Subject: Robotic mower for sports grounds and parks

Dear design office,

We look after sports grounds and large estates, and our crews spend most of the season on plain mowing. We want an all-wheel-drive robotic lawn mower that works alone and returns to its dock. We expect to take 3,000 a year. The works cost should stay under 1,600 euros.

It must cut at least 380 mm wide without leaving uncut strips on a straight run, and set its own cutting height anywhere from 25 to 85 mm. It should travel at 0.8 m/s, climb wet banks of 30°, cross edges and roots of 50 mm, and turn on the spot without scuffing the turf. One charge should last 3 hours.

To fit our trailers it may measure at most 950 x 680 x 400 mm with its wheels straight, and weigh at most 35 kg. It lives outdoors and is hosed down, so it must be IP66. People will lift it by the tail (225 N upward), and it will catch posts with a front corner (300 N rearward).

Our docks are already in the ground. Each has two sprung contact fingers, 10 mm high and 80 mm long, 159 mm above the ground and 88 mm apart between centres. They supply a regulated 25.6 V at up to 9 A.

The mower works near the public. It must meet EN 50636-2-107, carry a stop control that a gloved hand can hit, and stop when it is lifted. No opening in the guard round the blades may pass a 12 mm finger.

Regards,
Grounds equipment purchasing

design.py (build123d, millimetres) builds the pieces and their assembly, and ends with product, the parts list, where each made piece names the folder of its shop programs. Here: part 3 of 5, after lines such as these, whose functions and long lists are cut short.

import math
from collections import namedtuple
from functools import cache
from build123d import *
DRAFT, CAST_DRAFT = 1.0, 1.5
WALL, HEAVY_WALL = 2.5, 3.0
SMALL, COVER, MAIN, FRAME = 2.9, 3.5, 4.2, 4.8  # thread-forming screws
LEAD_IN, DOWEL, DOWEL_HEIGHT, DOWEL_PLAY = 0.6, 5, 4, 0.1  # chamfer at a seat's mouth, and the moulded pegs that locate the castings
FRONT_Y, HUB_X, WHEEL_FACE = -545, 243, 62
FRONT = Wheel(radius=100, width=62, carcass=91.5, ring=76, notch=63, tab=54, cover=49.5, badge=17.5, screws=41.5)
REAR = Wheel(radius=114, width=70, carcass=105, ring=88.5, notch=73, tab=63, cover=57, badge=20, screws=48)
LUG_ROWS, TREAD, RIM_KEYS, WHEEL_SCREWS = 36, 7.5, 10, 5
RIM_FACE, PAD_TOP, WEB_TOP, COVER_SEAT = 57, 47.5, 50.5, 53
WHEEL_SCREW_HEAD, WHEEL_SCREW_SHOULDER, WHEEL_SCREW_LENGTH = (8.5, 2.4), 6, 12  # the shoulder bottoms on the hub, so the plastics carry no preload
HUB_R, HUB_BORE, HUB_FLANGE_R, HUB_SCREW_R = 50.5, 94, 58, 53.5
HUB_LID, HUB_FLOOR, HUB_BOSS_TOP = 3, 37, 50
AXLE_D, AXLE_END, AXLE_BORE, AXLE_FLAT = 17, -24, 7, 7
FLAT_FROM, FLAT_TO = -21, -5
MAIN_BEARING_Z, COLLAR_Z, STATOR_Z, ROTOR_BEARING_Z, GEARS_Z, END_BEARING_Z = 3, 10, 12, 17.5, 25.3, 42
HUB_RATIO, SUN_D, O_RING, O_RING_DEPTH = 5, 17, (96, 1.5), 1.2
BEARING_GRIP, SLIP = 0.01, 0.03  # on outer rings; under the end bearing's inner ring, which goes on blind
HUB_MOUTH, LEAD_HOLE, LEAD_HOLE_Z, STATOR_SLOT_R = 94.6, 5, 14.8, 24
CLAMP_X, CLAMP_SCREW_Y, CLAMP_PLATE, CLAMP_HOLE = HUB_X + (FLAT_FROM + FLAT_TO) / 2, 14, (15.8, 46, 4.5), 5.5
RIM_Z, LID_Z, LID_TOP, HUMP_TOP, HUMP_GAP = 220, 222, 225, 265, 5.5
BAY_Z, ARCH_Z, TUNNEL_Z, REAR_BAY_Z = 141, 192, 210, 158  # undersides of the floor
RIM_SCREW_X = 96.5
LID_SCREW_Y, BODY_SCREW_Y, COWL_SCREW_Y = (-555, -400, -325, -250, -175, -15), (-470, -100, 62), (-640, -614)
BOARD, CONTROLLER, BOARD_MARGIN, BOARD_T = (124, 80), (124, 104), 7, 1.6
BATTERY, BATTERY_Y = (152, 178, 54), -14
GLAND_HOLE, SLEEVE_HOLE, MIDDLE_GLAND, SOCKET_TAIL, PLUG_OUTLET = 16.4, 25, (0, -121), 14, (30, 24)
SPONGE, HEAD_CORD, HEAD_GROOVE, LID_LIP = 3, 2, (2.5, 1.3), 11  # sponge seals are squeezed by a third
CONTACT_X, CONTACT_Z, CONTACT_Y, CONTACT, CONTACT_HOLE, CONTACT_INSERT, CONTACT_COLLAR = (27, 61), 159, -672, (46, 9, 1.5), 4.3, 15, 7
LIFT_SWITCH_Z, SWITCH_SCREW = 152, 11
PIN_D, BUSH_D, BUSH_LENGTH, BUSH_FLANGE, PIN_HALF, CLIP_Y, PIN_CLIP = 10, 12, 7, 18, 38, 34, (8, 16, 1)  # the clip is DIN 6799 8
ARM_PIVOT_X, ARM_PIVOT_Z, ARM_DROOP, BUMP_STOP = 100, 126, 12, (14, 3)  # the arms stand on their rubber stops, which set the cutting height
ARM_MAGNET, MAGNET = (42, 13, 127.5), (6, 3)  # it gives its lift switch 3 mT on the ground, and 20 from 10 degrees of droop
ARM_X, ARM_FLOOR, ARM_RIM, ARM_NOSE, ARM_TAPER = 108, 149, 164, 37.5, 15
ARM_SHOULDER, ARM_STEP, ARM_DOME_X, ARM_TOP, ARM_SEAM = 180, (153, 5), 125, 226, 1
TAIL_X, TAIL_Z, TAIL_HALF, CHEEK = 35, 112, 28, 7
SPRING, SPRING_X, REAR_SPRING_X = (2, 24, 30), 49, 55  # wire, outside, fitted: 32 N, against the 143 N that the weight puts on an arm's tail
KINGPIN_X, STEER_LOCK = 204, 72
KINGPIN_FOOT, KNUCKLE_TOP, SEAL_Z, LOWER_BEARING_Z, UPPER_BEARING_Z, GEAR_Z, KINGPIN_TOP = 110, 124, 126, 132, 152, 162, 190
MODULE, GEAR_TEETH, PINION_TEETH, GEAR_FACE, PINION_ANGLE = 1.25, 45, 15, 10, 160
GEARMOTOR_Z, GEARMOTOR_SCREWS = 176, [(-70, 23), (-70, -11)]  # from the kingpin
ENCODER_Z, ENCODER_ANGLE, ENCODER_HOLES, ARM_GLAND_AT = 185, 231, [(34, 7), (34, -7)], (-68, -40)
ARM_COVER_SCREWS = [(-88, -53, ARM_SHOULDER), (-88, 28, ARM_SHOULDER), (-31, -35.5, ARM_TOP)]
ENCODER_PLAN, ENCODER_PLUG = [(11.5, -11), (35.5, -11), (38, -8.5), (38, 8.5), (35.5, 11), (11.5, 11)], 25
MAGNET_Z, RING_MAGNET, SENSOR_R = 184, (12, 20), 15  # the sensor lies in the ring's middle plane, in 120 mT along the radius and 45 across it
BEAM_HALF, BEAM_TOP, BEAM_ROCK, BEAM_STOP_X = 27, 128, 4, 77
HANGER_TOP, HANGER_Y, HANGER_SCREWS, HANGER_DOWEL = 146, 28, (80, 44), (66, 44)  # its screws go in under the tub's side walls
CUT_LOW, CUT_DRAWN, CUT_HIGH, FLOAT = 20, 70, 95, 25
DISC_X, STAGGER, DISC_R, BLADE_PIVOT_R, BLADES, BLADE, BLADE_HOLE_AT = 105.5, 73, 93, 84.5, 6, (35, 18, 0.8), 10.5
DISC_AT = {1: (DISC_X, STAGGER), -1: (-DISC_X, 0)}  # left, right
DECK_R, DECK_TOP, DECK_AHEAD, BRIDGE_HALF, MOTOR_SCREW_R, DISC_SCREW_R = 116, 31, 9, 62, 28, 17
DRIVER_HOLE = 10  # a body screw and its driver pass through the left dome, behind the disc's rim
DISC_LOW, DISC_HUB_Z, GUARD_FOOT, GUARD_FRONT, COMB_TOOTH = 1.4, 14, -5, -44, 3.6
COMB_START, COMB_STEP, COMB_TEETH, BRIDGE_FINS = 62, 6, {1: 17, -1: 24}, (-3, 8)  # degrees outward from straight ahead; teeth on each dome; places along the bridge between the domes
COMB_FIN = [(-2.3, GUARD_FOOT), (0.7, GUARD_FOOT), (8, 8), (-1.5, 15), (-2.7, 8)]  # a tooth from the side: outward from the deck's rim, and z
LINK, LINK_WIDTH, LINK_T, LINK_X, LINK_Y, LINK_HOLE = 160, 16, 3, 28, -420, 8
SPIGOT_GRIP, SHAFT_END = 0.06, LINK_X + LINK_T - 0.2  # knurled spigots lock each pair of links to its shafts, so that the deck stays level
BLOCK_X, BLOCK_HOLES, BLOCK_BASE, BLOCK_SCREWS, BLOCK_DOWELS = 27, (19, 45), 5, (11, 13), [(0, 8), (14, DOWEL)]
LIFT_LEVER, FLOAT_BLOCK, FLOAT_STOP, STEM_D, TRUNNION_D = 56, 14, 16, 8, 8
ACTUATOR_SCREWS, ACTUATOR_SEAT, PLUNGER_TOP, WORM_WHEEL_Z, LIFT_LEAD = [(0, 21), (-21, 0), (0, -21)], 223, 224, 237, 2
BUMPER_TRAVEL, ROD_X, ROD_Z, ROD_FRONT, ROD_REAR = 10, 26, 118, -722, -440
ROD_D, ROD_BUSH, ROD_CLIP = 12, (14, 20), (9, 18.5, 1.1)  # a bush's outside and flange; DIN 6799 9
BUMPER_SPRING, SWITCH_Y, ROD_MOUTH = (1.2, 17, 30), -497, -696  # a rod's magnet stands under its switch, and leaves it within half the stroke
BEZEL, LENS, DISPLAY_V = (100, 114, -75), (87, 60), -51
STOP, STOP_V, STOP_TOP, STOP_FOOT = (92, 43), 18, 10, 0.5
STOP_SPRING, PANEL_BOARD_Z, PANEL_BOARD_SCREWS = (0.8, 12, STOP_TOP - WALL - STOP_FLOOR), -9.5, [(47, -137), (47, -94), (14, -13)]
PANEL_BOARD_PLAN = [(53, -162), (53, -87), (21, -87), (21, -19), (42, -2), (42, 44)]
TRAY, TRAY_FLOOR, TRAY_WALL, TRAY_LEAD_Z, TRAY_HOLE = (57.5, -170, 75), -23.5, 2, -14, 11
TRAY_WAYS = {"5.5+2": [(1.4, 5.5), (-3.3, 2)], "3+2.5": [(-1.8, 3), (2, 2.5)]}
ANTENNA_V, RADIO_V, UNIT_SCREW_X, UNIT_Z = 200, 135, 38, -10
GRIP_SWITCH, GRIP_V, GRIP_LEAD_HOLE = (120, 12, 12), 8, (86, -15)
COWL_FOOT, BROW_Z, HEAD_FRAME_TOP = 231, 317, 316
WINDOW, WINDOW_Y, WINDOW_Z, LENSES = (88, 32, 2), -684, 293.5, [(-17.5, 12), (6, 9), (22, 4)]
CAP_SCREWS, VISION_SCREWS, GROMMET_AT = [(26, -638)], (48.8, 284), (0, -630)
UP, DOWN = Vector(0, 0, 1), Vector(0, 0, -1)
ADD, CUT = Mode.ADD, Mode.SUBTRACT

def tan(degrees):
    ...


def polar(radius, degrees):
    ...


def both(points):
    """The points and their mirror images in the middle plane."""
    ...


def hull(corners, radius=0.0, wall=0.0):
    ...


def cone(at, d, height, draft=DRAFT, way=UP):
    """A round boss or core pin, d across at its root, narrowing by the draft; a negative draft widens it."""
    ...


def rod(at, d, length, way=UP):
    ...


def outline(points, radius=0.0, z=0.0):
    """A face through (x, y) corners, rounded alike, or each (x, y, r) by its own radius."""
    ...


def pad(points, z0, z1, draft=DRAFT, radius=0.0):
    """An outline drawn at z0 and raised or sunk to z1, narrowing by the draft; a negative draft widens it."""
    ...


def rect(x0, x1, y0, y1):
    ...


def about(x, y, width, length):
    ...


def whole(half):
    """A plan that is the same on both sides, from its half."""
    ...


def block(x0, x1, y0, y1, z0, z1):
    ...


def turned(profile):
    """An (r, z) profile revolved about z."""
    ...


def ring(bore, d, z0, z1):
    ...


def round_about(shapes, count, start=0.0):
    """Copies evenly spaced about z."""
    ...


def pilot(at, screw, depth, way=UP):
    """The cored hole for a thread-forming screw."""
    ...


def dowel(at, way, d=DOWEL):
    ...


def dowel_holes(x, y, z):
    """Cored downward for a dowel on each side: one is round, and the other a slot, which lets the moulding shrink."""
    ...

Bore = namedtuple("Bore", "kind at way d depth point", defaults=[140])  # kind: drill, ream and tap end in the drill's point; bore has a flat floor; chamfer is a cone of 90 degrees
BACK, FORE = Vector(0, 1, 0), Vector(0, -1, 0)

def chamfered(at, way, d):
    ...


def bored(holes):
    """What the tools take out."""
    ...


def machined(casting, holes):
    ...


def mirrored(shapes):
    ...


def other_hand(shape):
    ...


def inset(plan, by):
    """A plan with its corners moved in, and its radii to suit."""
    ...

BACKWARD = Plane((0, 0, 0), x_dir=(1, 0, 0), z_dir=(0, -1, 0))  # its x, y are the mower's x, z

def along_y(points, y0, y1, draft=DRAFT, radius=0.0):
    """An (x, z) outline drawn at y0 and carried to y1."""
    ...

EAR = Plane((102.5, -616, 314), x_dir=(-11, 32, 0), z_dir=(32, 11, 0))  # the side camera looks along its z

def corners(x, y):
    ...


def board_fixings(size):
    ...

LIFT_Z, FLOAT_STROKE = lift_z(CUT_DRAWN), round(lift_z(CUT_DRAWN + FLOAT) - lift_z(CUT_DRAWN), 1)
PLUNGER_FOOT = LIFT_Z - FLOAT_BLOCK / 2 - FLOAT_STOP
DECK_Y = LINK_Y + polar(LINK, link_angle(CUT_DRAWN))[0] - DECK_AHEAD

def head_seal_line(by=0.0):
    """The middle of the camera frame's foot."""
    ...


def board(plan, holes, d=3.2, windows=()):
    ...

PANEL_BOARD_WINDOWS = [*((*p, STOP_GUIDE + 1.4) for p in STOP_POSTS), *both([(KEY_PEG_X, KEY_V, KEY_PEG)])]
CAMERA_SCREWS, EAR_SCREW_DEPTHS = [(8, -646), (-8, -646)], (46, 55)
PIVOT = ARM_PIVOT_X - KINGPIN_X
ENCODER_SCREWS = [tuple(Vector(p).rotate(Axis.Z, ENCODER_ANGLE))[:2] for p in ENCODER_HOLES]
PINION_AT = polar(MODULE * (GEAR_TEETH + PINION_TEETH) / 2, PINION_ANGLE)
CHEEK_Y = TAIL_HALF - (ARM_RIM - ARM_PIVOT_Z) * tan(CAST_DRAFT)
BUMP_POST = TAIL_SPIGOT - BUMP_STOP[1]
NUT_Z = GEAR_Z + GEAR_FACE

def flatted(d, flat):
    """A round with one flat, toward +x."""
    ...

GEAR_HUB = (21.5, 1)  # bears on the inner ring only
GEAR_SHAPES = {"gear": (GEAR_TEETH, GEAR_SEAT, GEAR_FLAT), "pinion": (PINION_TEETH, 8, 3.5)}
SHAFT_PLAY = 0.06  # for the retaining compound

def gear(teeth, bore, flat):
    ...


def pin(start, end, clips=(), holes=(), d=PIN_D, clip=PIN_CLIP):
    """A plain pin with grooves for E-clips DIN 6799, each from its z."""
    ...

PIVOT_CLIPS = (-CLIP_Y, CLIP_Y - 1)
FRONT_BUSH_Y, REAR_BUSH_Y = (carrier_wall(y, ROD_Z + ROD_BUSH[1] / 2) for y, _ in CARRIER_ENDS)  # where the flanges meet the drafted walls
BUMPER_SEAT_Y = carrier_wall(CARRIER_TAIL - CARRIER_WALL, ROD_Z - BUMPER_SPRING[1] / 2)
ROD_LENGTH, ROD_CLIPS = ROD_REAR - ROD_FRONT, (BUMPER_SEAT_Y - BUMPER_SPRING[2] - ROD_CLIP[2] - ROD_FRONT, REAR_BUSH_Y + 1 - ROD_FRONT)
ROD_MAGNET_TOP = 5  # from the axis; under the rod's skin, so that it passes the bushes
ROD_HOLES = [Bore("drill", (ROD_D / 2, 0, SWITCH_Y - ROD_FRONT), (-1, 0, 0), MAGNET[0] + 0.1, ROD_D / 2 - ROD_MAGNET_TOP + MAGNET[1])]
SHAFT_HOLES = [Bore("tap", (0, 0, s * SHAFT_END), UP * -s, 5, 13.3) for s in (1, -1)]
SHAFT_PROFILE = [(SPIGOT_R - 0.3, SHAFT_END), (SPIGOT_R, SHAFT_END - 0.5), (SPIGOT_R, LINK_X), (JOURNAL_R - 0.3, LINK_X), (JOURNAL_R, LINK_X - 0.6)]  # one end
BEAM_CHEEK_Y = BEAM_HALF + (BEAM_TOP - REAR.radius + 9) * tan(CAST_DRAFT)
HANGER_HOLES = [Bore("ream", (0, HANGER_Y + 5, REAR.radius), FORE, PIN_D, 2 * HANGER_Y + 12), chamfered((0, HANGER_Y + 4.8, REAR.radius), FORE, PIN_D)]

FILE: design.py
@cache
def hanger_casting():
    """A fork over the rear beam. Its cheeks run out as ribs to the tub's side walls, so that the floor under the battery carries none of the drive."""
    x, y = HANGER_SCREWS
    face = whole([(6, REAR.radius - 12), (13, REAR.radius - 6), (27, REAR.radius + 3), (x + 6, HANGER_TOP - 12), (x + 6.4, HANGER_TOP)])
    cheek = pad(rect(-100, 100, HANGER_Y + 0.3, HANGER_Y + 5.4), HANGER_TOP, 95, 1) & along_y(face, 60, 0, 0)
    gussets = mirrored([hull([(u + t * w, v, z) for t in (1, -1) for w, v, z in ((1.9, HANGER_Y + 3, 143), (1.9, y + 6, 143), (1.4, HANGER_Y + 3, low), (1.4, HANGER_Y + 5.5, low))])
                        for u, low in ((10, 124), (56, 129))])
    with BuildPart() as hanger:
        add(pad([(*p, 4) for p in whole([(x + 8, -y - 8), (x + 8, 1 - HANGER_Y), (28, 1 - HANGER_Y), (28, HANGER_Y - 1), (x + 8, HANGER_Y - 1), (x + 8, y + 8)])], HANGER_TOP, HANGER_TOP - 5, CAST_DRAFT))
        add(round_about([cheek, *gussets, pad(rect(21, 26.4, -HANGER_Y - 3, HANGER_Y + 3), HANGER_TOP - 1, BEAM_TOP + 4, CAST_DRAFT)], 2))
        add([*(cone((*p, HANGER_TOP + 1), 5.9, 7, 2, DOWN) for p in corners(*HANGER_SCREWS)), *dowel_holes(*HANGER_DOWEL, HANGER_TOP)], mode=CUT)
    return hanger.part


@cache
def make_hanger():
    return machined(hanger_casting(), HANGER_HOLES)


@cache
def make_clamp_plate():
    with BuildPart() as plate:
        with BuildSketch():
            RectangleRounded(*CLAMP_PLATE[:2], 2)
            with GridLocations(1, 2 * CLAMP_SCREW_Y, 1, 2):
                Circle(CLAMP_HOLE / 2, mode=CUT)
        extrude(amount=CLAMP_PLATE[2])
    return plate.part


# ---------------------------------------------------------------- hub drive
CARRIER_SEAT_Z, CARRIER_FLAT, AXLE_TIP = 33.6, 5, END_BEARING_Z + 5
AXLE = [(AXLE_D / 2 - 0.6, AXLE_END), (AXLE_D / 2, AXLE_END + 0.6), (AXLE_D / 2, COLLAR_Z), (10, COLLAR_Z), (10, STATOR_Z), (7.5, STATOR_Z), (7.5, ROTOR_BEARING_Z + 4.5), (7, ROTOR_BEARING_Z + 5),
        (6, ROTOR_BEARING_Z + 5), (6, END_BEARING_Z - 0.3), (5.7, END_BEARING_Z), (5 - SLIP / 2, END_BEARING_Z), (5 - SLIP / 2, AXLE_TIP - 0.5), (4.5, AXLE_TIP)]
AXLE_HOLES = [Bore("drill", (0, 0, AXLE_END), UP, AXLE_BORE, 41), Bore("drill", (-7.5, 0, LEAD_HOLE_Z), (1, 0, 0), LEAD_HOLE, 5)]
SHELL_BORES = [(HUB_MOUTH / 2 + 0.3, HUB_LID), (HUB_MOUTH / 2, HUB_LID + 0.5), (HUB_MOUTH / 2, GEARS_Z - 1), (HUB_BORE / 2, GEARS_Z), (HUB_BORE / 2, HUB_FLOOR),  # the ring gear grips only at its seat
               (9.5 + LEAD_IN, HUB_FLOOR), (9.5 - BEARING_GRIP / 2, HUB_FLOOR + LEAD_IN), (9.5 - BEARING_GRIP / 2, AXLE_TIP), (7.5, AXLE_TIP)]
SHELL_HOLES = [*(Bore("tap", (*polar(w.screws, k * 360 / WHEEL_SCREWS), PAD_TOP), DOWN, 4, 7.6) for w in (FRONT, REAR) for k in range(WHEEL_SCREWS)),
               *(Bore("tap", (*polar(HUB_SCREW_R, 36 + k * 72), HUB_LID), UP, 3, 9.5) for k in range(5))]
LID_BORES = [(15 + LEAD_IN, COLLAR_Z), (15 - BEARING_GRIP / 2, COLLAR_Z - LEAD_IN), (15 - BEARING_GRIP / 2, MAIN_BEARING_Z), (14, MAIN_BEARING_Z), (14, -3)]


@cache
def make_axle():
    with BuildPart() as axle:
        with BuildSketch(Plane.XZ):
            Polygon((0, AXLE_END), *AXLE, (0, AXLE_TIP), align=None)
        revolve(axis=Axis.Z)
        add([*bored(AXLE_HOLES), block(-12, -AXLE_FLAT, -10, 10, FLAT_FROM, FLAT_TO), block(-12, -CARRIER_FLAT, -10, 10, CARRIER_SEAT_Z, END_BEARING_Z)], mode=CUT)
    return axle.part


@cache
def hub_shell_casting():
    top = HUB_FLOOR + 3.5
    with BuildPart() as shell:
        add(turned([(46.6, HUB_LID), (51.2, HUB_LID), (HUB_R - 0.2, top - 1.5), (HUB_R - 1.7, top), (14.4, top), (13, top + 1.4), (12.8, HUB_BOSS_TOP + 1), (0, HUB_BOSS_TOP + 1), (0, AXLE_TIP + 1),
                    (7.4, AXLE_TIP + 1), (7.5, AXLE_TIP - 0.4), (8.7, AXLE_TIP - 0.4), (9.1, HUB_FLOOR - 0.4), (45.7, HUB_FLOOR - 0.4)]))
        add(round_about([pad(rect(37, 52.6, -4.5, 4.5), HUB_LID, PAD_TOP, 0.8, 3) & turned([(48.5, HUB_LID), (60, HUB_LID), (60, 60), (30, 60), (30, top - 1), (48.5, top - 1)])], WHEEL_SCREWS))
        add(round_about([pad(rect(48.5, HUB_FLANGE_R, -4.5, 4.5), HUB_LID, HUB_LID + 8, CAST_DRAFT, 3.5)], 5, 36))
    return shell.part


@cache
def make_hub_shell():
    with BuildPart() as shell:
        add(hub_shell_casting())
        add([turned([(0, HUB_LID), *SHELL_BORES, (0, AXLE_TIP)]), *bored(SHELL_HOLES)], mode=CUT)
    return shell.part


@cache
def hub_lid_casting():
    r, floor, spigot = sum(O_RING) / 2, HUB_LID - O_RING_DEPTH, HUB_MOUTH / 2 - 0.1
    groove = [(r + 1.1, HUB_LID), (r + 1, floor), (r - 1, floor), (r - 1.1, HUB_LID)]
    with BuildPart() as lid:
        add(turned([(13.45, -1.85), (14 + LEAD_IN, -3), (17.6, -3), (17.8, 0), (HUB_FLANGE_R, 0), (HUB_FLANGE_R, HUB_LID), *groove, (spigot, HUB_LID), (spigot - 0.1, 5.5), (44.6, 5.5), (44.4, HUB_LID), (19.5, HUB_LID), (18.3, 4.2), (18.1, COLLAR_Z),
                    (14.6, COLLAR_Z), (14.3, MAIN_BEARING_Z + 0.4), (13.2, MAIN_BEARING_Z + 0.4)]))
        add(round_about([turned([(0, -1), (3.4, -1), (3.4, 0), (1.7, 1.7), (1.7, 4), (0, 4)]).moved(Location((HUB_SCREW_R, 0, 0)))], 5, 36), mode=CUT)
    return lid.part


@cache
def make_hub_lid():
    with BuildPart() as lid:
        add(hub_lid_casting())
        add(turned([(0, COLLAR_Z), *LID_BORES, (0, -3)]), mode=CUT)
    return lid.part


# ---------------------------------------------------------------- deck
MOTOR_SCREWS = [polar(MOTOR_SCREW_R, 45 + 90 * k) for k in range(4)]
BLOCK_BORES = [*(Bore("ream", (-BLOCK_X, 0, z), (1, 0, 0), BUSH_D, 2 * BLOCK_X) for z in BLOCK_HOLES),
               *(chamfered((s * (BLOCK_X - z * tan(DRAFT)), 0, z), (-s, 0, 0), BUSH_D) for z in BLOCK_HOLES for s in (1, -1))]
DISC_HUB = [(22.5, DISC_HUB_Z), (23, DISC_HUB_Z + 0.5), (23, DISC_HUB_Z + 7), (11, DISC_HUB_Z + 7), (11, DECK_TOP - 4), (10.5, DECK_TOP - 3.5)]
DISC_HUB_HOLES = [Bore("tap", (*polar(DISC_SCREW_R, 60 + 120 * k), DISC_HUB_Z), UP, 4, 8.5) for k in range(3)]
KEYWAY = (3, 6.4)
TRUNNION = [(TRUNNION_D / 2 - 0.5, -LINK_X - 4), (TRUNNION_D / 2, -LINK_X - 3.5), (TRUNNION_D / 2, -LINK_X + 0.5), (9.5, -LINK_X + 0.5), (10, -LINK_X + 1)]
FLOAT_FLAT, FLOAT_HOLES = 11, [Bore("drill", (FLOAT_BLOCK / 2, 0, 0), (-1, 0, 0), STEM_D + 0.2, FLOAT_BLOCK + 0.5)]
LINK_SLOT = (LIFT_LEVER - 1, LIFT_LEVER + 9, TRUNNION_D + 0.3)


@cache
def make_deck():
    wall, centres = HEAVY_WALL, DISC_AT.values()
    bridge, span = Location((0, STAGGER / 2, 0), math.degrees(math.atan2(STAGGER, 2 * DISC_X))), math.dist(*centres)
    dome = lambda w: turned([(0, 8 - w), (DECK_R - w + w * 0.03, 8 - w), (DECK_R - 0.25 - w, 15 - w * 0.7), (60 - w * 0.2, DECK_TOP - w), (0, DECK_TOP - w)])
    form = lambda w: [*(Pos(p) * dome(w) for p in centres), bridge * pad(about(0, 0, span, 2 * (BRIDGE_HALF - w)), 8 - w, DECK_TOP - w, 8)]
    tooth = lambda r: pad(rect(r - 2.7, r - 0.1, -COMB_TOOTH / 2, COMB_TOOTH / 2), 9, GUARD_FOOT, 1.5)
    fin = lambda r: hull([(r + u, s * (COMB_TOOTH / 2 - abs(z - 8) * tan(1.5)), z) for u, z in COMB_FIN for s in (1, -1)])
    guard = lambda by, draft: (bridge * pad(about(0, 0, span, 2 * (BRIDGE_HALF - by) - 0.4), 9, GUARD_FOOT, draft)).fuse(*(cone((*p, 9), 2 * (DECK_R - by), 9 - GUARD_FOOT, draft, DOWN) for p in centres))
    behind_comb = [(300, STAGGER + GUARD_FRONT), *((x, y + GUARD_FRONT) for x, y in centres), (-300, GUARD_FRONT), (-300, 300), (300, 300)]
    bosses = [(x, DECK_AHEAD + y, DECK_TOP) for x, y in corners(*BLOCK_SCREWS)]
    with BuildPart() as deck:
        add(form(0))
        add(form(wall), mode=CUT)
        # A wall at the sides and the rear and a comb in front reach below the blades; no gap passes a finger.
        add(guard(0.15, 1.5).cut(guard(2.75, -1.5)) & pad(behind_comb, 9, GUARD_FOOT, 1.5))
        # The teeth are fins that ride up on stones; only the innermost pair, in the lee of its neighbours, is plain.
        add([bridge * Location((x, 0, 0), -90) * fin(BRIDGE_HALF - 0.2) for x in BRIDGE_FINS])
        add([Location((*DISC_AT[side], 0), side * (COMB_START - k * COMB_STEP) - 90) * (fin if k < teeth - 1 else tooth)(DECK_R) for side, teeth in COMB_TEETH.items() for k in range(teeth)])
        add([dowel((x, DECK_AHEAD, DECK_TOP), UP, d) for x, d in BLOCK_DOWELS])
        add(cone((0, DECK_AHEAD, DECK_TOP - wall), 4, wall + 1.5), mode=CUT)  # the large dowel is cored out
        add([*(cone(Vector(p) + DOWN, 10.2, 14, DRAFT, DOWN) for p in bosses), *(cone((*p, DECK_TOP - 1), 32, 8, 2, DOWN) for p in centres)])
        add([*(pilot(p, FRAME, 12.5, DOWN) for p in bosses), *(cone((*p, DECK_TOP + 1), 26, 12, -2, DOWN) for p in centres),
             *(rod((x + u, y + v, DECK_TOP - 4), 4.5, 5) for x, y in centres for u, v in MOTOR_SCREWS)], mode=CUT)
        add(cone((RIM_SCREW_X, BODY_SCREW_Y[1] - DECK_Y, 12), DRIVER_HOLE, 12), mode=CUT)
    return deck.part


@cache
def make_disc():
    with BuildPart() as disc:
        with BuildSketch(Plane.XZ):
            Polygon((8.5, DISC_HUB_Z - 3), (29.5, DISC_HUB_Z - 3), (61.5, DISC_LOW), (DISC_R, DISC_LOW), (DISC_R - 0.2, DISC_LOW + 3), (62, DISC_LOW + 3), (30, DISC_HUB_Z), (8.5, DISC_HUB_Z), align=None)
        revolve(axis=Axis.Z)
        add(round_about([cone((BLADE_PIVOT_R, 0, DISC_LOW + 1), 10.4, 8)], BLADES))
        add([*round_about([rod((BLADE_PIVOT_R, 0, DISC_LOW), 5, 7)], BLADES), *(rod((*h.at[:2], 9), 4.5, 6) for h in DISC_HUB_HOLES)], mode=CUT)
    return disc.part


@cache
def make_disc_hub():
    with BuildPart() as hub:
        with BuildSketch(Plane.XZ):
            Polygon((5, DISC_HUB_Z), *DISC_HUB, (5, DISC_HUB[-1][1]), align=None)
        revolve(axis=Axis.Z)
        add([*bored(DISC_HUB_HOLES), block(0, KEYWAY[1], -KEYWAY[0] / 2, KEYWAY[0] / 2, 0, 40)], mode=CUT)
    return hub.part


BLADE_PLAN = [(x, s * y, r) for s in (-1, 1) for x, y, r in [(-BLADE_HOLE_AT, 4, 2), (-5, BLADE[1] / 2, 2), (BLADE[0] - BLADE_HOLE_AT, BLADE[1] / 2, 0.5)][::-s]]
BLADE_BORE, BLADE_BEVEL = 6.3, 22


@cache
def make_blade():
    with BuildPart() as blade:
        with BuildSketch():
            add(outline(BLADE_PLAN))
            Circle(BLADE_BORE / 2, mode=CUT)
        extrude(amount=BLADE[2])
        for s in (1, -1):
            split(bisect_by=Plane((0, s * BLADE[1] / 2, 0), z_dir=(0, -s * tan(BLADE_BEVEL), -1)))
    return blade.part


@cache
def block_casting():
    cheek = [(-20, 0), (-11, BLOCK_HOLES[1] + 3), (-5, BLOCK_HOLES[1] + 10), (5, BLOCK_HOLES[1] + 10), (11, BLOCK_HOLES[1] + 3), (20, 0)]
    with BuildPart() as piece:
        add(pad(about(0, 0, 2 * BLOCK_X - 4, 38), 0, BLOCK_BASE, CAST_DRAFT))
        add(mirrored([pad(rect(BLOCK_X - 7.4, BLOCK_X, -30, 30), 0, 60, 1) & (Plane.YZ * pad(cheek, 0, 40, 0))]))
        add([*(cone((x, y, -1), 5.9, 7, 2) for x, y in corners(*BLOCK_SCREWS)), *(cone((x, 0, -1), d + DOWEL_PLAY + 2 * tan(2), 7, 2) for x, d in BLOCK_DOWELS)], mode=CUT)
    return piece.part


@cache
def make_pivot_block():
    return machined(block_casting(), BLOCK_BORES)


@cache
def make_link():
    with BuildPart() as link:
        with BuildSketch():
            with Locations((LINK / 2, 0)):
                SlotCenterToCenter(LINK, LINK_WIDTH)
            with Locations((0, 0), (LINK, 0)):
                Circle(LINK_HOLE / 2, mode=CUT)
            with Locations(((LINK_SLOT[0] + LINK_SLOT[1]) / 2, 0)):
                SlotCenterToCenter(LINK_SLOT[1] - LINK_SLOT[0], LINK_SLOT[2], mode=CUT)
        extrude(amount=LINK_T)
    return link.part


@cache
def make_float_block():
    with BuildPart() as piece:
        with BuildSketch(Plane.XZ):
            Polygon((0, TRUNNION[0][1]), *TRUNNION, *((r, -z) for r, z in reversed(TRUNNION)), (0, -TRUNNION[0][1]), align=None)
        revolve(axis=Axis.Z)
        add([*mirrored([block(FLOAT_BLOCK / 2, 15, -15, 15, -FLOAT_FLAT, FLOAT_FLAT)]), *bored(FLOAT_HOLES)], mode=CUT)
    return piece.part


def coil(wire, outside, fitted):
    with BuildPart() as spring:
        with BuildSketch():
            Circle(outside / 2)
            Circle(outside / 2 - wire, mode=CUT)
        extrude(amount=fitted)
    return spring.part


RELIEF_SPRING = (1.5, 18, FLOAT_STOP)


def make_steering_gear():
    return built([gear(*GEAR_SHAPES["gear"])], [ring(GEAR_HUB[0], 80, 0, GEAR_HUB[1])])


def make_steering_pinion():
    return gear(*GEAR_SHAPES["pinion"])


def make_pivot_pin():
    return pin(-PIN_HALF, PIN_HALF, PIVOT_CLIPS)


def make_bumper_rod():
    return pin(0, ROD_LENGTH, ROD_CLIPS, ROD_HOLES, ROD_D, ROD_CLIP)


def make_link_shaft():
    with BuildPart() as shaft:
        with BuildSketch(Plane.XZ):
            Polygon((0, SHAFT_END), *SHAFT_PROFILE, *((r, -z) for r, z in reversed(SHAFT_PROFILE)), (0, -SHAFT_END), align=None)
        revolve(axis=Axis.Z)
        add(bored(SHAFT_HOLES), mode=CUT)
    return shaft.part


def make_suspension_spring():
    return coil(*SPRING)


def make_bumper_spring():
    return coil(*BUMPER_SPRING)


def make_relief_spring():
    return coil(*RELIEF_SPRING)


def make_stop_spring():
    return coil(*STOP_SPRING)


def make_driver_board():
    return board(about(0, 0, *BOARD), board_fixings(BOARD))


def make_controller_board():
    return board(about(0, 0, *CONTROLLER), board_fixings(CONTROLLER))


def make_panel_board():
    return board(whole(PANEL_BOARD_PLAN), both(PANEL_BOARD_SCREWS), windows=PANEL_BOARD_WINDOWS)


def make_encoder_board():
    return board(ENCODER_PLAN, ENCODER_HOLES)


# ---------------------------------------------------------------- bought parts
def built(plus, minus=()):
    with BuildPart() as piece:
        add(plus)
        if minus:
            add(minus, mode=CUT)
    return piece.part


def hexagon(across, z0, z1):
    return pad([polar(across / math.sqrt(3), 60 * k) for k in range(6)], z0, z1, 0)


def tapping_screw(d, length):
    shape = turned([(0, -length), (0.1 * d, -length), (d / 2, 0.8 * d - length), (d / 2, 0), (0.95 * d, 0), (0.95 * d, 0.48 * d), (0.62 * d, 0.83 * d), (0, 0.83 * d)])
    return built([shape], round_about([block(-0.45 * d, 0.45 * d, -0.1 * d, 0.1 * d, 0.35 * d, d), block(-0.1 * d, 0.1 * d, -0.45 * d, 0.45 * d, 0.35 * d, d)], 1))


def machine_screw(kind, d, length):
    """ISO 7380 button head, ISO 4762 cap head or ISO 10642 countersunk."""
    head = {"button": [(d / 2, 0), (0.95 * d, 0), (0.95 * d, 0.08 * d), (0.86 * d, 0.24 * d), (0.42 * d, 0.55 * d)], "cap": [(d / 2, 0), (0.75 * d + 0.5, 0), (0.75 * d + 0.5, 0.9 * d), (0.65 * d + 0.5, d)],
            "sunk": [(d / 2, -0.62 * d), (1.12 * d, 0)]}[kind]
    top = head[-1][1]
    return built([turned([(0, -length), (0.38 * d, -length), (d / 2, 0.12 * d - length), *head, (0, top)])], [hexagon(0.62 * d, top - 0.4 * d, top + 1)])


def nut(d, across, high):
    return built([hexagon(across, 0, high)], [rod((0, 0, 0), d, high)])


def tube(bore, d, z0, z1):
    return built([ring(bore, d, z0, z1)])


BEARINGS = {"6903": (17, 30, 7), "6802": (15, 24, 5), "6800": (10, 19, 5), "6003": (17, 35, 10)}


def bearing_ring(bore, outside, width, outer):
    part = 0.16 * (outside - bore)
    return tube(bore + 2 * part + 0.2, outside, 0, width) if outer else tube(bore, bore + 2 * part, 0, width)


def lip_seal(shaft, outside, width):
    r = shaft / 2
    return built([turned([(outside / 2, 0), (outside / 2, width), (outside / 2 - 1.5, width), (outside / 2 - 1.5, 1.2), (r + 1.8, 1.2), (r + 1.4, width - 1), (r, width - 1.6), (r + 0.6, 0)])])


def bush(shaft, seat, flange):
    bore, r = shaft / 2 + 0.015, seat / 2 + 0.025
    return built([turned([(bore, -BUSH_LENGTH), (r - 0.5, -BUSH_LENGTH), (r, 0.8 - BUSH_LENGTH), (r, 0), (flange / 2, 0), (flange / 2, 1), (bore, 1)])])


def e_clip(groove, outside, thick):
    return built([ring(groove, outside, 0, thick)], [block(0, outside, -0.425 * groove, 0.425 * groove, 0, thick)])


def make_gland(ways):
    """M16 x 1.5, tightened on its cables."""
    return built([turned([(0, -8), (8, -8), (8, 5.5), (10.6, 5.5), (10.6, 19), (7.6, 25), (0, 25)]), hexagon(19, 0, 3.5)], [rod((x, 0, -8), d + 0.05, 33) for x, d in ways])


def make_vent():
    return built([turned([(0, -8), (8, -8), (8, 3.5), (9, 3.5), (9, 6.5), (7.5, 8), (0, 8)]), hexagon(19, 0, 3.5)], [rod((0, 0, -8), 8, 9)])


def make_lid_socket():
    return built([turned([(0, -SOCKET_TAIL), (6, -SOCKET_TAIL), (6, -8), (8, -8), (8, 12), (0, 12)]), hexagon(19, 0, 3.5)])


def make_lid_plug():
    x, z = PLUG_OUTLET
    return built([turned([(0, 4), (9.5, 4), (9.5, 16), (8.5, 16), (8.5, z + 6), (6.5, z + 8), (0, z + 8)]), rod((0, 0, z), 12, x, (1, 0, 0))], [rod((0, 0, 4), 16, 8.5)])


def make_isolator_socket():
    return built([rod((0, 0, -8), 16, 16), hexagon(19, 0, 3.5)])


def make_isolator_key():
    return built([rod((0, 0, 4), 19, STOP_TOP - 4)], [rod((0, 0, 4), 16, 4.2)])


def cable_plug(bore):
    return tube(4.55, bore + 0.8, 0, 8)


def make_contact_insert():
    """Its collar stands through the nose, so that the contact is screwed down on brass."""
    return built([rod((0, 0, 0), 5.05, CONTACT_INSERT, DOWN), rod((0, 0, 0), CONTACT_COLLAR, WALL)], [rod((0, 0, WALL), 4, 12, DOWN)])


def make_hub_stator():
    teeth = round_about([block(24, 38, -3, 3, 6, 17), block(26, 35, -4.4, 4.4, 4.5, 18.5)], 18)
    return built([turned([(7.48, STATOR_Z), (19.5, STATOR_Z), (19.5, 6), (25, 6), (25, 17), (9, 17), (9, ROTOR_BEARING_Z), (7.48, ROTOR_BEARING_Z)]), *teeth],
                 [block(-STATOR_SLOT_R, 0, -LEAD_HOLE / 2 - 0.25, LEAD_HOLE / 2 + 0.25, STATOR_Z, ROTOR_BEARING_Z)])  # the lead's way to the axle's cross hole


def make_hub_rotor():
    return built([turned([(38.7, 6), (44, 6), (44, 22.3), (15, 22.3), (15, 25), (12 - BEARING_GRIP / 2, 25), (12 - BEARING_GRIP / 2, 17.5), (15, 17.5), (15, 19.8), (41.5, 19.8), (41.5, 17.5), (38.7, 17.5)])])


def make_sun_gear():
    return built([ring(12.6, 24.04, 22.8, 25), ring(12.6, SUN_D, 25, 33.3)])


def make_planet_carrier():
    planet, centres = SUN_D * (HUB_RATIO - 1) / 2, SUN_D * (HUB_RATIO + 1) / 4
    parts = round_about([rod((centres, 0, 26.6), planet - 0.4, 6.7), rod((centres, 0, 33), 8, 1)], 3)
    hub = rod((0, 0, CARRIER_SEAT_Z), 17, END_BEARING_Z - 0.5 - CARRIER_SEAT_Z)
    return built([rod((0, 0, CARRIER_SEAT_Z), 66, 3), hub, *parts], [Solid.extrude(flatted(12.04, CARRIER_FLAT + 0.02), (0, 0, END_BEARING_Z)).rotate(Axis.Z, 180)])


def make_ring_gear():
    return built([ring(SUN_D * HUB_RATIO, HUB_BORE + 0.06, GEARS_Z, HUB_FLOOR), ring(SUN_D + 2, HUB_BORE - 1, GEARS_Z, GEARS_Z + 1)])


def make_steering_motor():
    x, y = PINION_AT
    ears = [block(-75, -60, v - 5, v + 5, GEARMOTOR_Z, GEARMOTOR_Z + 2) for _, v in GEARMOTOR_SCREWS]
    return built([pad(rect(-63, -22, -3, 28), GEARMOTOR_Z, 204, 0, 4), rod((-51, -2, 191), 26, 32, FORE), block(-64, -58, -16, 0, GEARMOTOR_Z, GEARMOTOR_Z + 2), *ears],
                 [rod((x, y, GEARMOTOR_Z), 8.05, 22), *(rod((u, v, GEARMOTOR_Z), 4.5, 3) for u, v in GEARMOTOR_SCREWS)])


def make_steering_motor_right():
    return other_hand(make_steering_motor())


def make_steering_shaft():
    return built([rod((0, 0, GEAR_FACE), 8, GEARMOTOR_Z + 21 - GEAR_Z - GEAR_FACE), Solid.extrude(flatted(8 - SHAFT_PLAY, 3.5 - SHAFT_PLAY / 2), (0, 0, GEAR_FACE))])


def make_cutter_motor():
    case = turned([(6.55, 0), (36, 0), (36, 33), (33, 36), (0, 36), (0, 34), (6.55, 34), (6.55, 29), (17, 29), (17, 9), (6.55, 9)])
    return built([case, rod((0, -30, 22), 12, 12, FORE)], [rod((x, y, 0), 4, 9) for x, y in MOTOR_SCREWS])


def make_cutter_rotor():
    shaft = turned([(2.5, 14.5), (4.5, 14.5), (4.99, 15), (4.99, DECK_TOP - 3.5), (6.5, DECK_TOP - 3.5), (6.5, 40.5), (16.5, 40.5), (16.5, 59.5), (6.5, 59.5), (6.5, 64.5), (0, 64.5), (0, 27), (2.5, 27)])
    return built([shaft, block(4, KEYWAY[1] - 0.2, -1.49, 1.49, 16, 26)])


def make_blade_screw():
    return built([turned([(0, -2.4), (3.5, -2.4), (5, -1.2), (5, -0.2), (3, -0.2), (3, DISC_LOW), (2, DISC_LOW), (2, DISC_LOW + 5.5), (0, DISC_LOW + 5.5)])], [hexagon(2.5, -3, -0.8)])


def make_lift_motor():
    ears = [pad(rect(min(x, 0) - 5, 5, min(y, 0) - 5, max(y, 0) + 5), ACTUATOR_SEAT, ACTUATOR_SEAT + 2.5, 0) for x, y in ACTUATOR_SCREWS]
    return built([rod((0, 0, ARCH_Z - 2), 21, 46), pad(rect(-13, 44, -14, 14), 235, 246, 0, 12), rod((29, 0, 199), 27, 37), *ears],
                 [rod((0, 0, 180), 14.1, 55), rod((0, 0, 230), 6.05, 12), rod((0, 0, WORM_WHEEL_Z - 0.05), 20.2, 4.1), *(rod((x, y, ACTUATOR_SEAT), 4, 3) for x, y in ACTUATOR_SCREWS)])


def make_lift_plunger():
    foot, shoulder = PLUNGER_FOOT, LIFT_Z + FLOAT_BLOCK / 2 + FLOAT_STROKE
    return built([rod((0, 0, shoulder), 14, PLUNGER_TOP - shoulder), rod((0, 0, foot), STEM_D, shoulder - foot)], [rod((0, 0, 183), 6.1, 60), rod((0, 0, foot), 4, 11)])


def make_lead_screw():
    return built([rod((0, 0, ARCH_Z + 1), 6, 48), rod((0, 0, WORM_WHEEL_Z), 20, 4)])


def make_foot():
    d, high = BUMP_STOP
    return built([turned([(0, -high), (0.42 * d, -high), (d / 2, 0), (0, 0)])])


def make_magnet():
    return built([rod((0, 0, 0), *MAGNET)])


def grommet(hole, wall, ways):
    r = hole / 2
    return built([turned([(0, -wall - 2), (r, -wall - 2), (r + 1, -wall), (r + 0.4, -wall), (r + 0.4, 0), (r + 1.6, 0), (r + 1.6, 1.5), (0, 1.5)])],
                 [rod((x, y, -wall - 2), d + 0.05, wall + 4) for x, y, d in ways])


def tray_grommet(ways):
    return grommet(TRAY_HOLE, TRAY_WALL, [(x, 0, d) for x, d in TRAY_WAYS[ways]])


def make_wheel_screw():
    (head, high), shoulder = WHEEL_SCREW_HEAD, COVER_SEAT - PAD_TOP
    return built([turned([(0, -WHEEL_SCREW_LENGTH), (1.5, -WHEEL_SCREW_LENGTH), (2, 0.5 - WHEEL_SCREW_LENGTH), (2, -shoulder), (WHEEL_SCREW_SHOULDER / 2, -shoulder), (WHEEL_SCREW_SHOULDER / 2, 0),
                          (head / 2, 0), (head / 2, 0.5), (head / 2 - 0.5, 1.2), (1.8, high), (0, high)])], [hexagon(2.5, high - 1.8, high + 1)])


def make_actuator_sleeve():
    r = SLEEVE_HOLE / 2 + 0.2
    return built([turned([(10.2, 0), (r, 0), (r, HEAVY_WALL), (r + 2, HEAVY_WALL), (r + 2, HEAVY_WALL + 1.5), (10.2, HEAVY_WALL + 1.5)])])


def sponge_height(gap):
    return gap * SPONGE / (LID_Z - RIM_Z)


def sponge_ring(plan, width, gap):
    """A strip for this gap, joined to a ring, about z = 0."""
    half = sponge_height(gap) / 2
    return built([pad(plan, -half, half, 0)], [pad(inset(plan, width), -half, half, 0)])


def make_o_ring(bore, cord):
    with BuildPart() as seal:
        Torus((bore + cord) / 2, cord / 2)
    return seal.part

def make_head_seal():
    line = outline(head_seal_line(), z=LID_TOP - HEAD_GROOVE[1] / 2).outer_wire()
    with BuildPart() as seal:
        with BuildSketch(Plane(line @ 0, z_dir=line % 0)):
            Circle(HEAD_CORD / 2)
        sweep(path=line)
    return seal.part


def make_foam_pad():
    return built([pad(about(0, 0, 120, 40), 0, 9.5, 0)])


def make_display():
    return built([pad(about(0, 0, *LENS), 0, 1.8, 0, 3.5), pad(about(0, 0, 70, 46), -5.5, 0, 0, 1)])


def make_rain_probe():
    return built([pad(about(0, 0, 28, 14), -1.2, -0.4, 0, 3), rod((0, 0, -8), 3.9, 7), *(rod((x, 0, -0.5), 6, 1.2) for x in (8, -8))])


def make_light_strip():
    return built([block(-33, 33, -5, 5, -3, 0)])


def make_speaker():
    return built([turned([(0, 0), (12, 0), (12, 4), (20, 9), (20, 12), (17.5, 12), (6, 8), (0, 9)])])


def make_antenna():
    return flanged_unit(pad(about(0, 0, 60, 44), -12, 6, 0, 8))


def make_radio():
    return flanged_unit(pad(about(0, 0, 60, 44), -12, 0, 0, 3))


def make_battery():
    return built([pad(about(0, 0, *BATTERY[:2]), 0, BATTERY[2], 0, 8)], [pad(about(0, y, BATTERY[0] - 30, 8), BATTERY[2], BATTERY[2] - 1, 0, 2) for y in (-20, 0, 20)])


def make_front_camera():
    face, top = WINDOW_Y + WALL, HEAD_FRAME_TOP
    barrels = [rod((x, face, WINDOW_Z), d, WALL + WINDOW[2] - 0.2, FORE) for x, d in LENSES]
    return built([block(-43, 43, face, -660, WINDOW_Z - 12, WINDOW_Z + 12), block(-14, 14, -661, -657, 290, top + 1.5), block(-14, 14, -661, -641, top, top + 1.5), *barrels],
                 [*(rod((x, y, top), 3.4, 2) for x, y in CAMERA_SCREWS),
                  *(ring(d * 0.45, d * 0.7, 0, 0.6).moved(BACKWARD.location * Location((x, WINDOW_Z, -WINDOW_Y + WINDOW[2] - 0.7))) for x, d in LENSES[:2])])


def make_side_camera():
    seat = HEAD_FRAME_TOP - EAR.origin.Z
    return built([block(-12.2, 12.2, -13.5, 14.5, -24, -0.6), rod((0, 1, -1), 12, 1.4), block(-5, 5, seat, seat + 1.5, -60, -23)], [rod((0, seat, -d), 3.4, 2, BACK) for d in EAR_SCREW_DEPTHS])


def make_camera_window():
    return built([along_y(about(0, WINDOW_Z, *WINDOW[:2]), WINDOW_Y, WINDOW_Y - WINDOW[2], 0, 5)], [rod((x, WINDOW_Y, WINDOW_Z), d + 0.4, 3, FORE) for x, d in LENSES])


def make_vision_computer():
    return built([block(-54, 54, -42, 22, -14, 0)], [rod((s * VISION_SCREWS[0], 0, 0), 3, 8, DOWN) for s in (1, -1)])


def flanged_unit(shape):
    """A sealed module that hangs on two screws under the spine."""
    return built([shape, block(-UNIT_SCREW_X - 5, UNIT_SCREW_X + 5, -5, 5, -WALL, 0)], [rod((x, 0, -3), 4, 4) for x in (UNIT_SCREW_X, -UNIT_SCREW_X)])


def hall_switch(reach, flange):
    """Its sensing face lies so far under the screws' seat; the flange's underside lies at z = flange."""
    return built([block(-6, 6, -4.5, 4.5, -reach, flange), block(-SWITCH_SCREW - 5, SWITCH_SCREW + 5, -4.5, 4.5, flange, flange + WALL)], [rod((s * SWITCH_SCREW, 0, flange), 4, WALL) for s in (1, -1)])


def make_bumper_switch():
    return hall_switch(BAY_Z - ROD_Z - ROD_D / 2 - 2, -WALL)


def make_lift_switch():
    return hall_switch(LIFT_SWITCH_Z - BAY_Z - HEAVY_WALL - 0.3, 0)


def make_grip_switch():
    length, width, height = GRIP_SWITCH
    return built([Plane.YZ * pad([(-width / 2, 0, 0), (-width / 2, -height, 5), (width / 2, -height, 5), (width / 2, 0, 0)], -length / 2, length / 2, 0)])


# ---------------------------------------------------------------- putting it together: each module enters its copies and gives its steps
PLACES, BODIES, JOINS, JOINTS, STOPS, COUPLES, SPRINGS, DRIVES, WHEELS = {}, {"chassis": []}, [], [], [], [], [], [], []
# The kingpin nuts and the screws of hub lids and axle clamps go in with threadlocker, which is no join here
LEFT, SIDES = Vector(1, 0, 0), {1: "left", -1: "right"}


def put(piece, place=Location(), body="chassis"):
    """Enters a copy, and gives its name."""
    PLACES.setdefault(piece, []).append(place)
    BODIES.setdefault(body, []).append(name := f"{piece}-{len(PLACES[piece])}")
    return name


def copies(piece, shape):
    return [place * shape for place in PLACES[piece]]


def facing(point, way, toward=None):
    return Plane(point, x_dir=toward, z_dir=way).location


def step(names, way=None, travel=40):
    return {"put": [names] if isinstance(names, str) else names, **({"from": way, "travel": travel} if way else {})}


def group(name, steps):
    return {"group": name, "steps": steps}


def drive_in(piece, points, way, body="chassis", travel=20):
    """Screws whose heads bear at the points."""
    return step([put(piece, facing(p, way), body) for p in points], way, travel)


def join(how, first, *others):
    JOINS.extend([other, first, how] for other in others)


def joint(name, kind, on, at, axis, span=None, moves=None, **words):
    JOINTS.append({"name": name, "type": kind, "on": on, "moves": moves or name, "at": Vector(at), "axis": Vector(axis), **({"range": list(span)} if span else {}), **words})


def stop(name, at, *between):
    STOPS.append({"joint": name, "at": at, "between": between})


def spring(piece, seat, way, length, bodies):
    name = put(piece, facing(seat, way))
    SPRINGS.append({"copy": name, "from": [bodies[0], Vector(seat)], "to": [bodies[1], Vector(seat) + Vector(way) * length]})
    return name


def bearing(size, place, inner, outer):
    """Its two rings, each pressed into a (copy, body), or slipped on where there is no copy. A pressed inner ring has a transition fit, drawn size for size"""
    rings = [put(f"Bearing {size} {ring}", place, body) for ring, (_, body) in (("inner", inner), ("outer", outer))]
    for name, (seat, _) in zip(rings, (inner, outer)):
        if seat:
            join("press", seat, name)
    return rings


def bushes(host, seats, body, piece="Bush"):
    """Flanged bushes, each at a (point, the way its flange faces)."""
    names = [put(piece, facing(*seat), body) for seat in seats]
    join("press", host, *names)
    return [step(name, way, 9) for name, (_, way) in zip(names, seats)]


def clips(points, body):
    return step([put("E-clip", facing(p, BACK, UP), body) for p in points], DOWN, 14)


def pivot_pin(x, y, z):
    return [step(put("Pivot pin", facing((x, y, z), BACK)), BACK, 80), clips([(x, y + v, z) for v in PIVOT_CLIPS], "chassis")]


def gland(piece, point, way=DOWN, across=BACK, body="chassis"):
    """A gland, socket or vent in a wall, with its nut."""
    return [step(put(piece, facing(point, way, across), body), way, 16), step(put("Gland nut", facing(Vector(point) - way * HEAVY_WALL, -way, BACK), body), -way, 12)]


def hub_frame(side, wheel):
    return Plane((side * HUB_X, FRONT_Y * (wheel is FRONT), wheel.radius), x_dir=UP, z_dir=LEFT * side)


def hub_drive(tag, frame, holder):
    """A geared hub motor on its axle: the rotor turns the sun, the carrier stands still, the ring gear turns the shell."""
    wheel, spinner, out = f"{tag} wheel", f"{tag} rotor", frame.z_dir
    at = lambda z: frame.location * Pos(0, 0, z)
    axle, stator, carrier = (put(piece, at(0), holder) for piece in ("Axle", "Hub stator", "Planet carrier"))
    lid, shell, annulus = (put(piece, at(0), wheel) for piece in ("Hub lid", "Hub shell", "Ring gear"))
    rotor, sun, seal = put("Hub rotor", at(0), spinner), put("Sun gear", at(0), spinner), put("Hub seal", at(-3), wheel)
    sleeve = put("Lead sleeve", facing(frame.from_local_coords((0, 0, LEAD_HOLE_Z)), DOWN), holder)
    for seat, *parts in ((axle, sleeve, stator), (lid, seal), (rotor, sun), (shell, annulus)):
        join("press", seat, *parts)
    join("glue", axle, carrier)  # the flat carries the torque; retaining compound takes up its play
    joint(wheel, "hinge", holder, frame.origin, LEFT)
    joint(spinner, "hinge", holder, frame.origin, LEFT)
    COUPLES.append({"follows": spinner, "drive": wheel, "ratio": -HUB_RATIO, "between": [sun, annulus], "unit": True})
    DRIVES.append({"joint": wheel, "by": [stator, rotor], "rated": 5, "peak": 12, "speed": 570})
    # The ring gear and the end bearing are pressed into the bare shell, which lies on its back; the shell then slides over the axle's tip and the sun.
    return [group(f"{tag} rotor unit", [step(rotor), step(bearing("6802", at(ROTOR_BEARING_Z), (axle, holder), (rotor, spinner)), -out, 20), step(sun, out, 15)]),
            group(f"{tag} shell unit", [step(shell), step(bearing("6800", at(END_BEARING_Z), (None, holder), (shell, wheel)), -out, 50), step([annulus, carrier], -out, 45)]),
            group(f"{tag} hub", [step(axle), step(sleeve, DOWN, 8), step(bearing("6903", at(MAIN_BEARING_Z), (axle, holder), (lid, wheel)), -out), step(lid, -out), step(seal, -out), step(stator, out, 50),
                                 step(f"@{tag} rotor unit", out, 50), step(put("Hub O-ring", at(HUB_LID - O_RING_DEPTH / 2), wheel), out, 50),
                                 step(put("Axle plug", at(AXLE_END), holder), -out, 12), step(f"@{tag} shell unit", out, 50),
                                 drive_in("Sunk screw M3x10", [frame.from_local_coords(polar(HUB_SCREW_R, 36 + 72 * k)) for k in range(5)], -out, wheel)])]


def hub_clamp(tag, frame, holder):
    """The plate draws the axle into its saddle, and bears on its flat."""
    x, y, z = frame.origin + frame.z_dir * (CLAMP_X - HUB_X) - UP * (AXLE_FLAT + CLAMP_PLATE[2])
    return [step(f"@{tag} hub", DOWN, 30), step(put("Clamp plate", Pos(x, y, z), holder), DOWN, 20),
            drive_in("Cap screw M5x12", [(x, y + s * CLAMP_SCREW_Y, z) for s in (1, -1)], DOWN, holder)]


def road_wheel(tag, frame, wheel):
    body, size, out = f"{tag} wheel", tag.split()[0].title(), frame.z_dir
    rim_, tyre_, trim, cover = (put(f"{size} {piece}", frame.location, body) for piece in ("rim", "tyre", "ring", "hub cover"))
    join("glue", rim_, tyre_)
    join("stake", rim_, trim)
    WHEELS.append([body, tyre_])
    seats = [frame.from_local_coords((*polar(wheel.screws, k * 360 / WHEEL_SCREWS), COVER_SEAT)) for k in range(WHEEL_SCREWS)]
    return [group(f"{tag} tyre", [step(rim_), step(tyre_, out, 75), step(trim, out, 20)]), step(f"@{tag} tyre", out, 65), step(cover, out, 15), drive_in("Wheel screw M4x12", seats, out, body)]


def from_kingpin(side, x, y, z):
    return Vector(side * (KINGPIN_X + x), FRONT_Y + y, z)


def front_arm(side):
    """The swinging arm with its kingpin, steering gears, encoder and gearmotor."""
    hand = SIDES[side]
    body, knuckle_body, shaft_body, steering = (f"{hand} {word}" for word in ("arm", "knuckle", "pinion", "steering"))
    spot = lambda *p: from_kingpin(side, *p)
    at = lambda z, angle=0, xy=(0, 0): Location(spot(*xy, z), 90 + side * (angle - 90))
    arm, motor = (put(f"{piece} {hand}", Pos(spot(0, 0, 0)), body) for piece in ("Arm", "Steering motor"))
    knuckle, kingpin, wheel_gear, magnet = (put(piece, at(z), knuckle_body) for piece, z in (("Knuckle", 0), ("Kingpin", 0), ("Steering gear", GEAR_Z), ("Ring magnet", MAGNET_Z)))
    shaft, pinion = (put(piece, at(GEAR_Z, PINION_ANGLE, PINION_AT), shaft_body) for piece in (f"Steering shaft {hand}", "Steering pinion"))
    seal, flag = put("Kingpin seal", at(SEAL_Z), body), put("Magnet", Pos(side * ARM_MAGNET[0], FRONT_Y + ARM_MAGNET[1], ARM_MAGNET[2] - MAGNET[1]), body)
    for how, *names in (("press", knuckle, kingpin), ("press", arm, seal), ("glue", shaft, pinion), ("glue", kingpin, magnet), ("glue", arm, flag)):
        join(how, *names)
    joint(body, "hinge", "chassis", spot(PIVOT, 0, ARM_PIVOT_Z), FORE * side, (-ARM_DROOP, 0))  # it droops into hollows of the lawn, and when the mower is lifted
    joint(steering, "hinge", body, spot(0, 0, SEAL_Z), UP, (-STEER_LOCK, STEER_LOCK), knuckle_body)
    joint(shaft_body, "hinge", body, spot(*PINION_AT, GEAR_Z), UP)
    COUPLES.append({"follows": shaft_body, "drive": steering, "ratio": -GEAR_TEETH / PINION_TEETH, "between": [pinion, wheel_gear]})
    DRIVES.append({"joint": steering, "by": [motor, shaft], "rated": 6, "peak": 8, "speed": 90})
    stop(body, -ARM_DROOP, arm, "Tub-1")
    flange = CHEEK_Y + BUSH_FLANGE / 2 * tan(CAST_DRAFT)
    return [group(f"{hand} kingpin", [step(knuckle), step(kingpin, UP, 20), step(put("Kingpin plug", at(KINGPIN_FOOT + 6), knuckle_body), DOWN, 35)]), group(f"{hand} gearmotor", [step([motor, shaft]), step(pinion, DOWN, 15)]),
            group(f"{hand} arm unit", [
                step(arm), *bushes(arm, [(spot(PIVOT, s * flange, ARM_PIVOT_Z), BACK * s) for s in (1, -1)], body),
                step(bearing("6003", at(LOWER_BEARING_Z), (kingpin, knuckle_body), (arm, body)), DOWN, 25), step(seal, DOWN, 10), step(flag, UP, 10),
                step(put("Kingpin spacer", at(LOWER_BEARING_Z + BEARINGS["6003"][2]), knuckle_body), UP),
                step(bearing("6003", at(UPPER_BEARING_Z), (kingpin, knuckle_body), (arm, body)), UP), step(f"@{hand} kingpin", DOWN, 75), step(wheel_gear, UP, 70),
                step(put("Kingpin nut", at(NUT_Z), knuckle_body), UP, 20), step(magnet, UP, 10), *gland("Gland 4.5+3", spot(*ARM_GLAND_AT, ARM_FLOOR), body=body),
                step(put("Encoder board", at(ENCODER_Z, ENCODER_ANGLE), body), UP, 45), drive_in("Cap screw M3x8", [spot(*p, ENCODER_Z + BOARD_T) for p in ENCODER_SCREWS], UP, body),
                step(f"@{hand} gearmotor", UP, 65), drive_in("Cap screw M4x10", [spot(*p, GEARMOTOR_Z + 2) for p in GEARMOTOR_SCREWS], UP, body)])]


def close_arm(side):
    """The cover goes on once the hub's lead is threaded up the kingpin and down through the gland."""
    body, middle = f"{SIDES[side]} arm", from_kingpin(side, 0, 0, 0)
    gasket = put("Arm gasket", Pos(middle + UP * (ARM_RIM + sponge_height(ARM_SEAM) / 2)) * Rot(0, 90 - 90 * side, 0), body)
    join("glue", f"Arm {SIDES[side]}-1", gasket)
    return [step(gasket, UP, 65), step(put(f"Arm cover {SIDES[side]}", Pos(middle), body), UP, 65), drive_in("Seal screw 3.5x10", [from_kingpin(side, *p) for p in ARM_COVER_SCREWS], UP, body)]


def front_module():
    """The carrier with the sprung bumper and both arms."""
    carrier, bumper, sides = put("Carrier"), put("Bumper", body="bumper"), (1, -1)
    rods = [put("Bumper rod", facing((s * ROD_X, ROD_FRONT, ROD_Z), BACK, UP), "bumper") for s in sides]
    magnets = [put("Magnet", Pos(s * ROD_X, SWITCH_Y, ROD_Z + ROD_MAGNET_TOP - MAGNET[1]), "bumper") for s in sides]
    pads = [put("Bump stop", facing((s * SPRING_X, FRONT_Y, BUMP_POST), DOWN)) for s in sides]
    join("press", bumper, *rods)  # on their knurls
    join("glue", carrier, *pads)
    joint("bumper", "slide", "chassis", (ROD_X, FRONT_Y, ROD_Z), BACK, (0, BUMPER_TRAVEL))
    stop("bumper", BUMPER_TRAVEL, bumper, carrier)
    for side, name, magnet, pad_ in zip(sides, rods, magnets, pads):
        join("glue", name, magnet)
        stop(f"{SIDES[side]} arm", 0, f"Arm {SIDES[side]}-1", pad_)
    arms = [*front_arm(1), *front_arm(-1)]
    steps = [step(carrier), *bushes(carrier, [((s * ROD_X, y, ROD_Z), way) for s in sides for y, way in ((FRONT_BUSH_Y, FORE), (REAR_BUSH_Y, BACK))], "chassis", "Rod bush"), step(pads, UP),
             step([spring("Bumper spring", (s * ROD_X, BUMPER_SEAT_Y, ROD_Z), FORE, BUMPER_SPRING[2], ("chassis", "bumper")) for s in sides], UP), step("@bumper unit", FORE, 255),
             step([put("Rod clip", facing((s * ROD_X, ROD_FRONT + v, ROD_Z), BACK, DOWN), "bumper") for s in sides for v in ROD_CLIPS], UP, 35),
             step([spring("Suspension spring", (s * SPRING_X, FRONT_Y, TAIL_Z - SPRING[2]), UP, SPRING[2], ("chassis", f"{SIDES[s]} arm")) for s in sides], UP, 65)]
    for side in sides:
        steps += [step(f"@{SIDES[side]} arm unit", UP, 60), *pivot_pin(side * ARM_PIVOT_X, FRONT_Y, ARM_PIVOT_Z),
                  *hub_clamp(f"front {SIDES[side]}", hub_frame(side, FRONT), f"{SIDES[side]} knuckle"), *close_arm(side)]
    return [*arms, group("bumper unit", [step(bumper), step(rods, BACK), step(magnets, UP, 10)]), group("front module", steps)]


def rear_module():
    """The rocking beam in its hanger."""
    beam = put("Rear beam", body="rear beam")
    joint("rear beam", "hinge", "chassis", (0, 0, REAR.radius), BACK, (-BEAM_ROCK, BEAM_ROCK))
    pads = [put("Bump stop", facing((s * BEAM_STOP_X, 0, BEAM_TOP), DOWN), "rear beam") for s in SIDES]
    join("glue", beam, *pads)
    for side, name in zip(SIDES, pads):
        stop("rear beam", -side * BEAM_ROCK, name, "Tub-1")
    steps = [step(beam), step(pads, UP, 5), *bushes(beam, [((0, s * BEAM_CHEEK_Y, REAR.radius), BACK * s) for s in (1, -1)], "rear beam"), step(put("Hanger"), UP), *pivot_pin(0, 0, REAR.radius),
             step([spring("Suspension spring", (s * REAR_SPRING_X, 0, BEAM_TOP), UP, SPRING[2], ("rear beam", "chassis")) for s in SIDES], UP, 10)]
    for side, hand in SIDES.items():
        steps += hub_clamp(f"rear {hand}", hub_frame(side, REAR), "rear beam")
    return [group("rear module", steps)]


def block_bushes(name, y, foot, way, body):
    seats = [(s * (BLOCK_X - (z - BUSH_FLANGE / 2) * tan(DRAFT)), y, foot + way * z) for z in BLOCK_HOLES for s in SIDES]
    return bushes(name, [(p, LEFT * math.copysign(1, p[0])) for p in seats], body)


def cutter(side):
    """A motor on the deck, with its hub, disc and swinging blades."""
    body, middle = f"{SIDES[side]} disc", Vector(0, DECK_Y, CUT_DRAWN) + DISC_AT[side]
    motor, rotor = put("Cutter motor", Pos(middle + UP * DECK_TOP), "deck"), put("Cutter rotor", Pos(middle), body)
    hub, disc = put("Disc hub", Pos(middle), body), put("Disc", Pos(middle), body)
    joint(body, "hinge", "deck", middle, UP * side)
    DRIVES.append({"joint": body, "by": [motor, rotor], "rated": 0.6, "peak": 1.2, "speed": 2800 * 6})
    pivots = [Pos(middle) * Rot(0, 0, (k + 0.5) * 360 / BLADES - 30) * Pos(BLADE_PIVOT_R, 0) for k in range(BLADES)]
    inserts = [put("Insert M4x6", p * Pos(0, 0, DISC_LOW + 6), body) for p in pivots]
    join("press", disc, *inserts)  # knurled and set with heat
    blades = [put("Blade", p, f"{SIDES[side]} blade {k}") for k, p in enumerate(pivots, 1)]
    for k, p in enumerate(pivots, 1):
        joint(f"{SIDES[side]} blade {k}", "hinge", body, p.position, UP)
    loaded = group(f"{body} unit", [step(disc), step(inserts, DOWN, 10), step(blades, DOWN, 10), step([put("Blade screw", p, body) for p in pivots], DOWN, 15)])
    return [loaded, step([motor, rotor], UP, 25), drive_in("Locking screw M4x10", [middle + (x, y, DECK_TOP - HEAVY_WALL) for x, y in MOTOR_SCREWS], DOWN, "deck"), step(hub, DOWN, 20),
            step(put("Washer 5x15", Pos(middle + UP * (DISC_HUB_Z - 1.2)), body), DOWN, 20), drive_in("Locking screw M5x12", [middle + UP * (DISC_HUB_Z - 1.2)], DOWN, body),
            step(f"@{body} unit", DOWN, 25), drive_in("Locking screw M4x10", [middle + hole.at - UP * 3 for hole in DISC_HUB_HOLES], DOWN, body)]
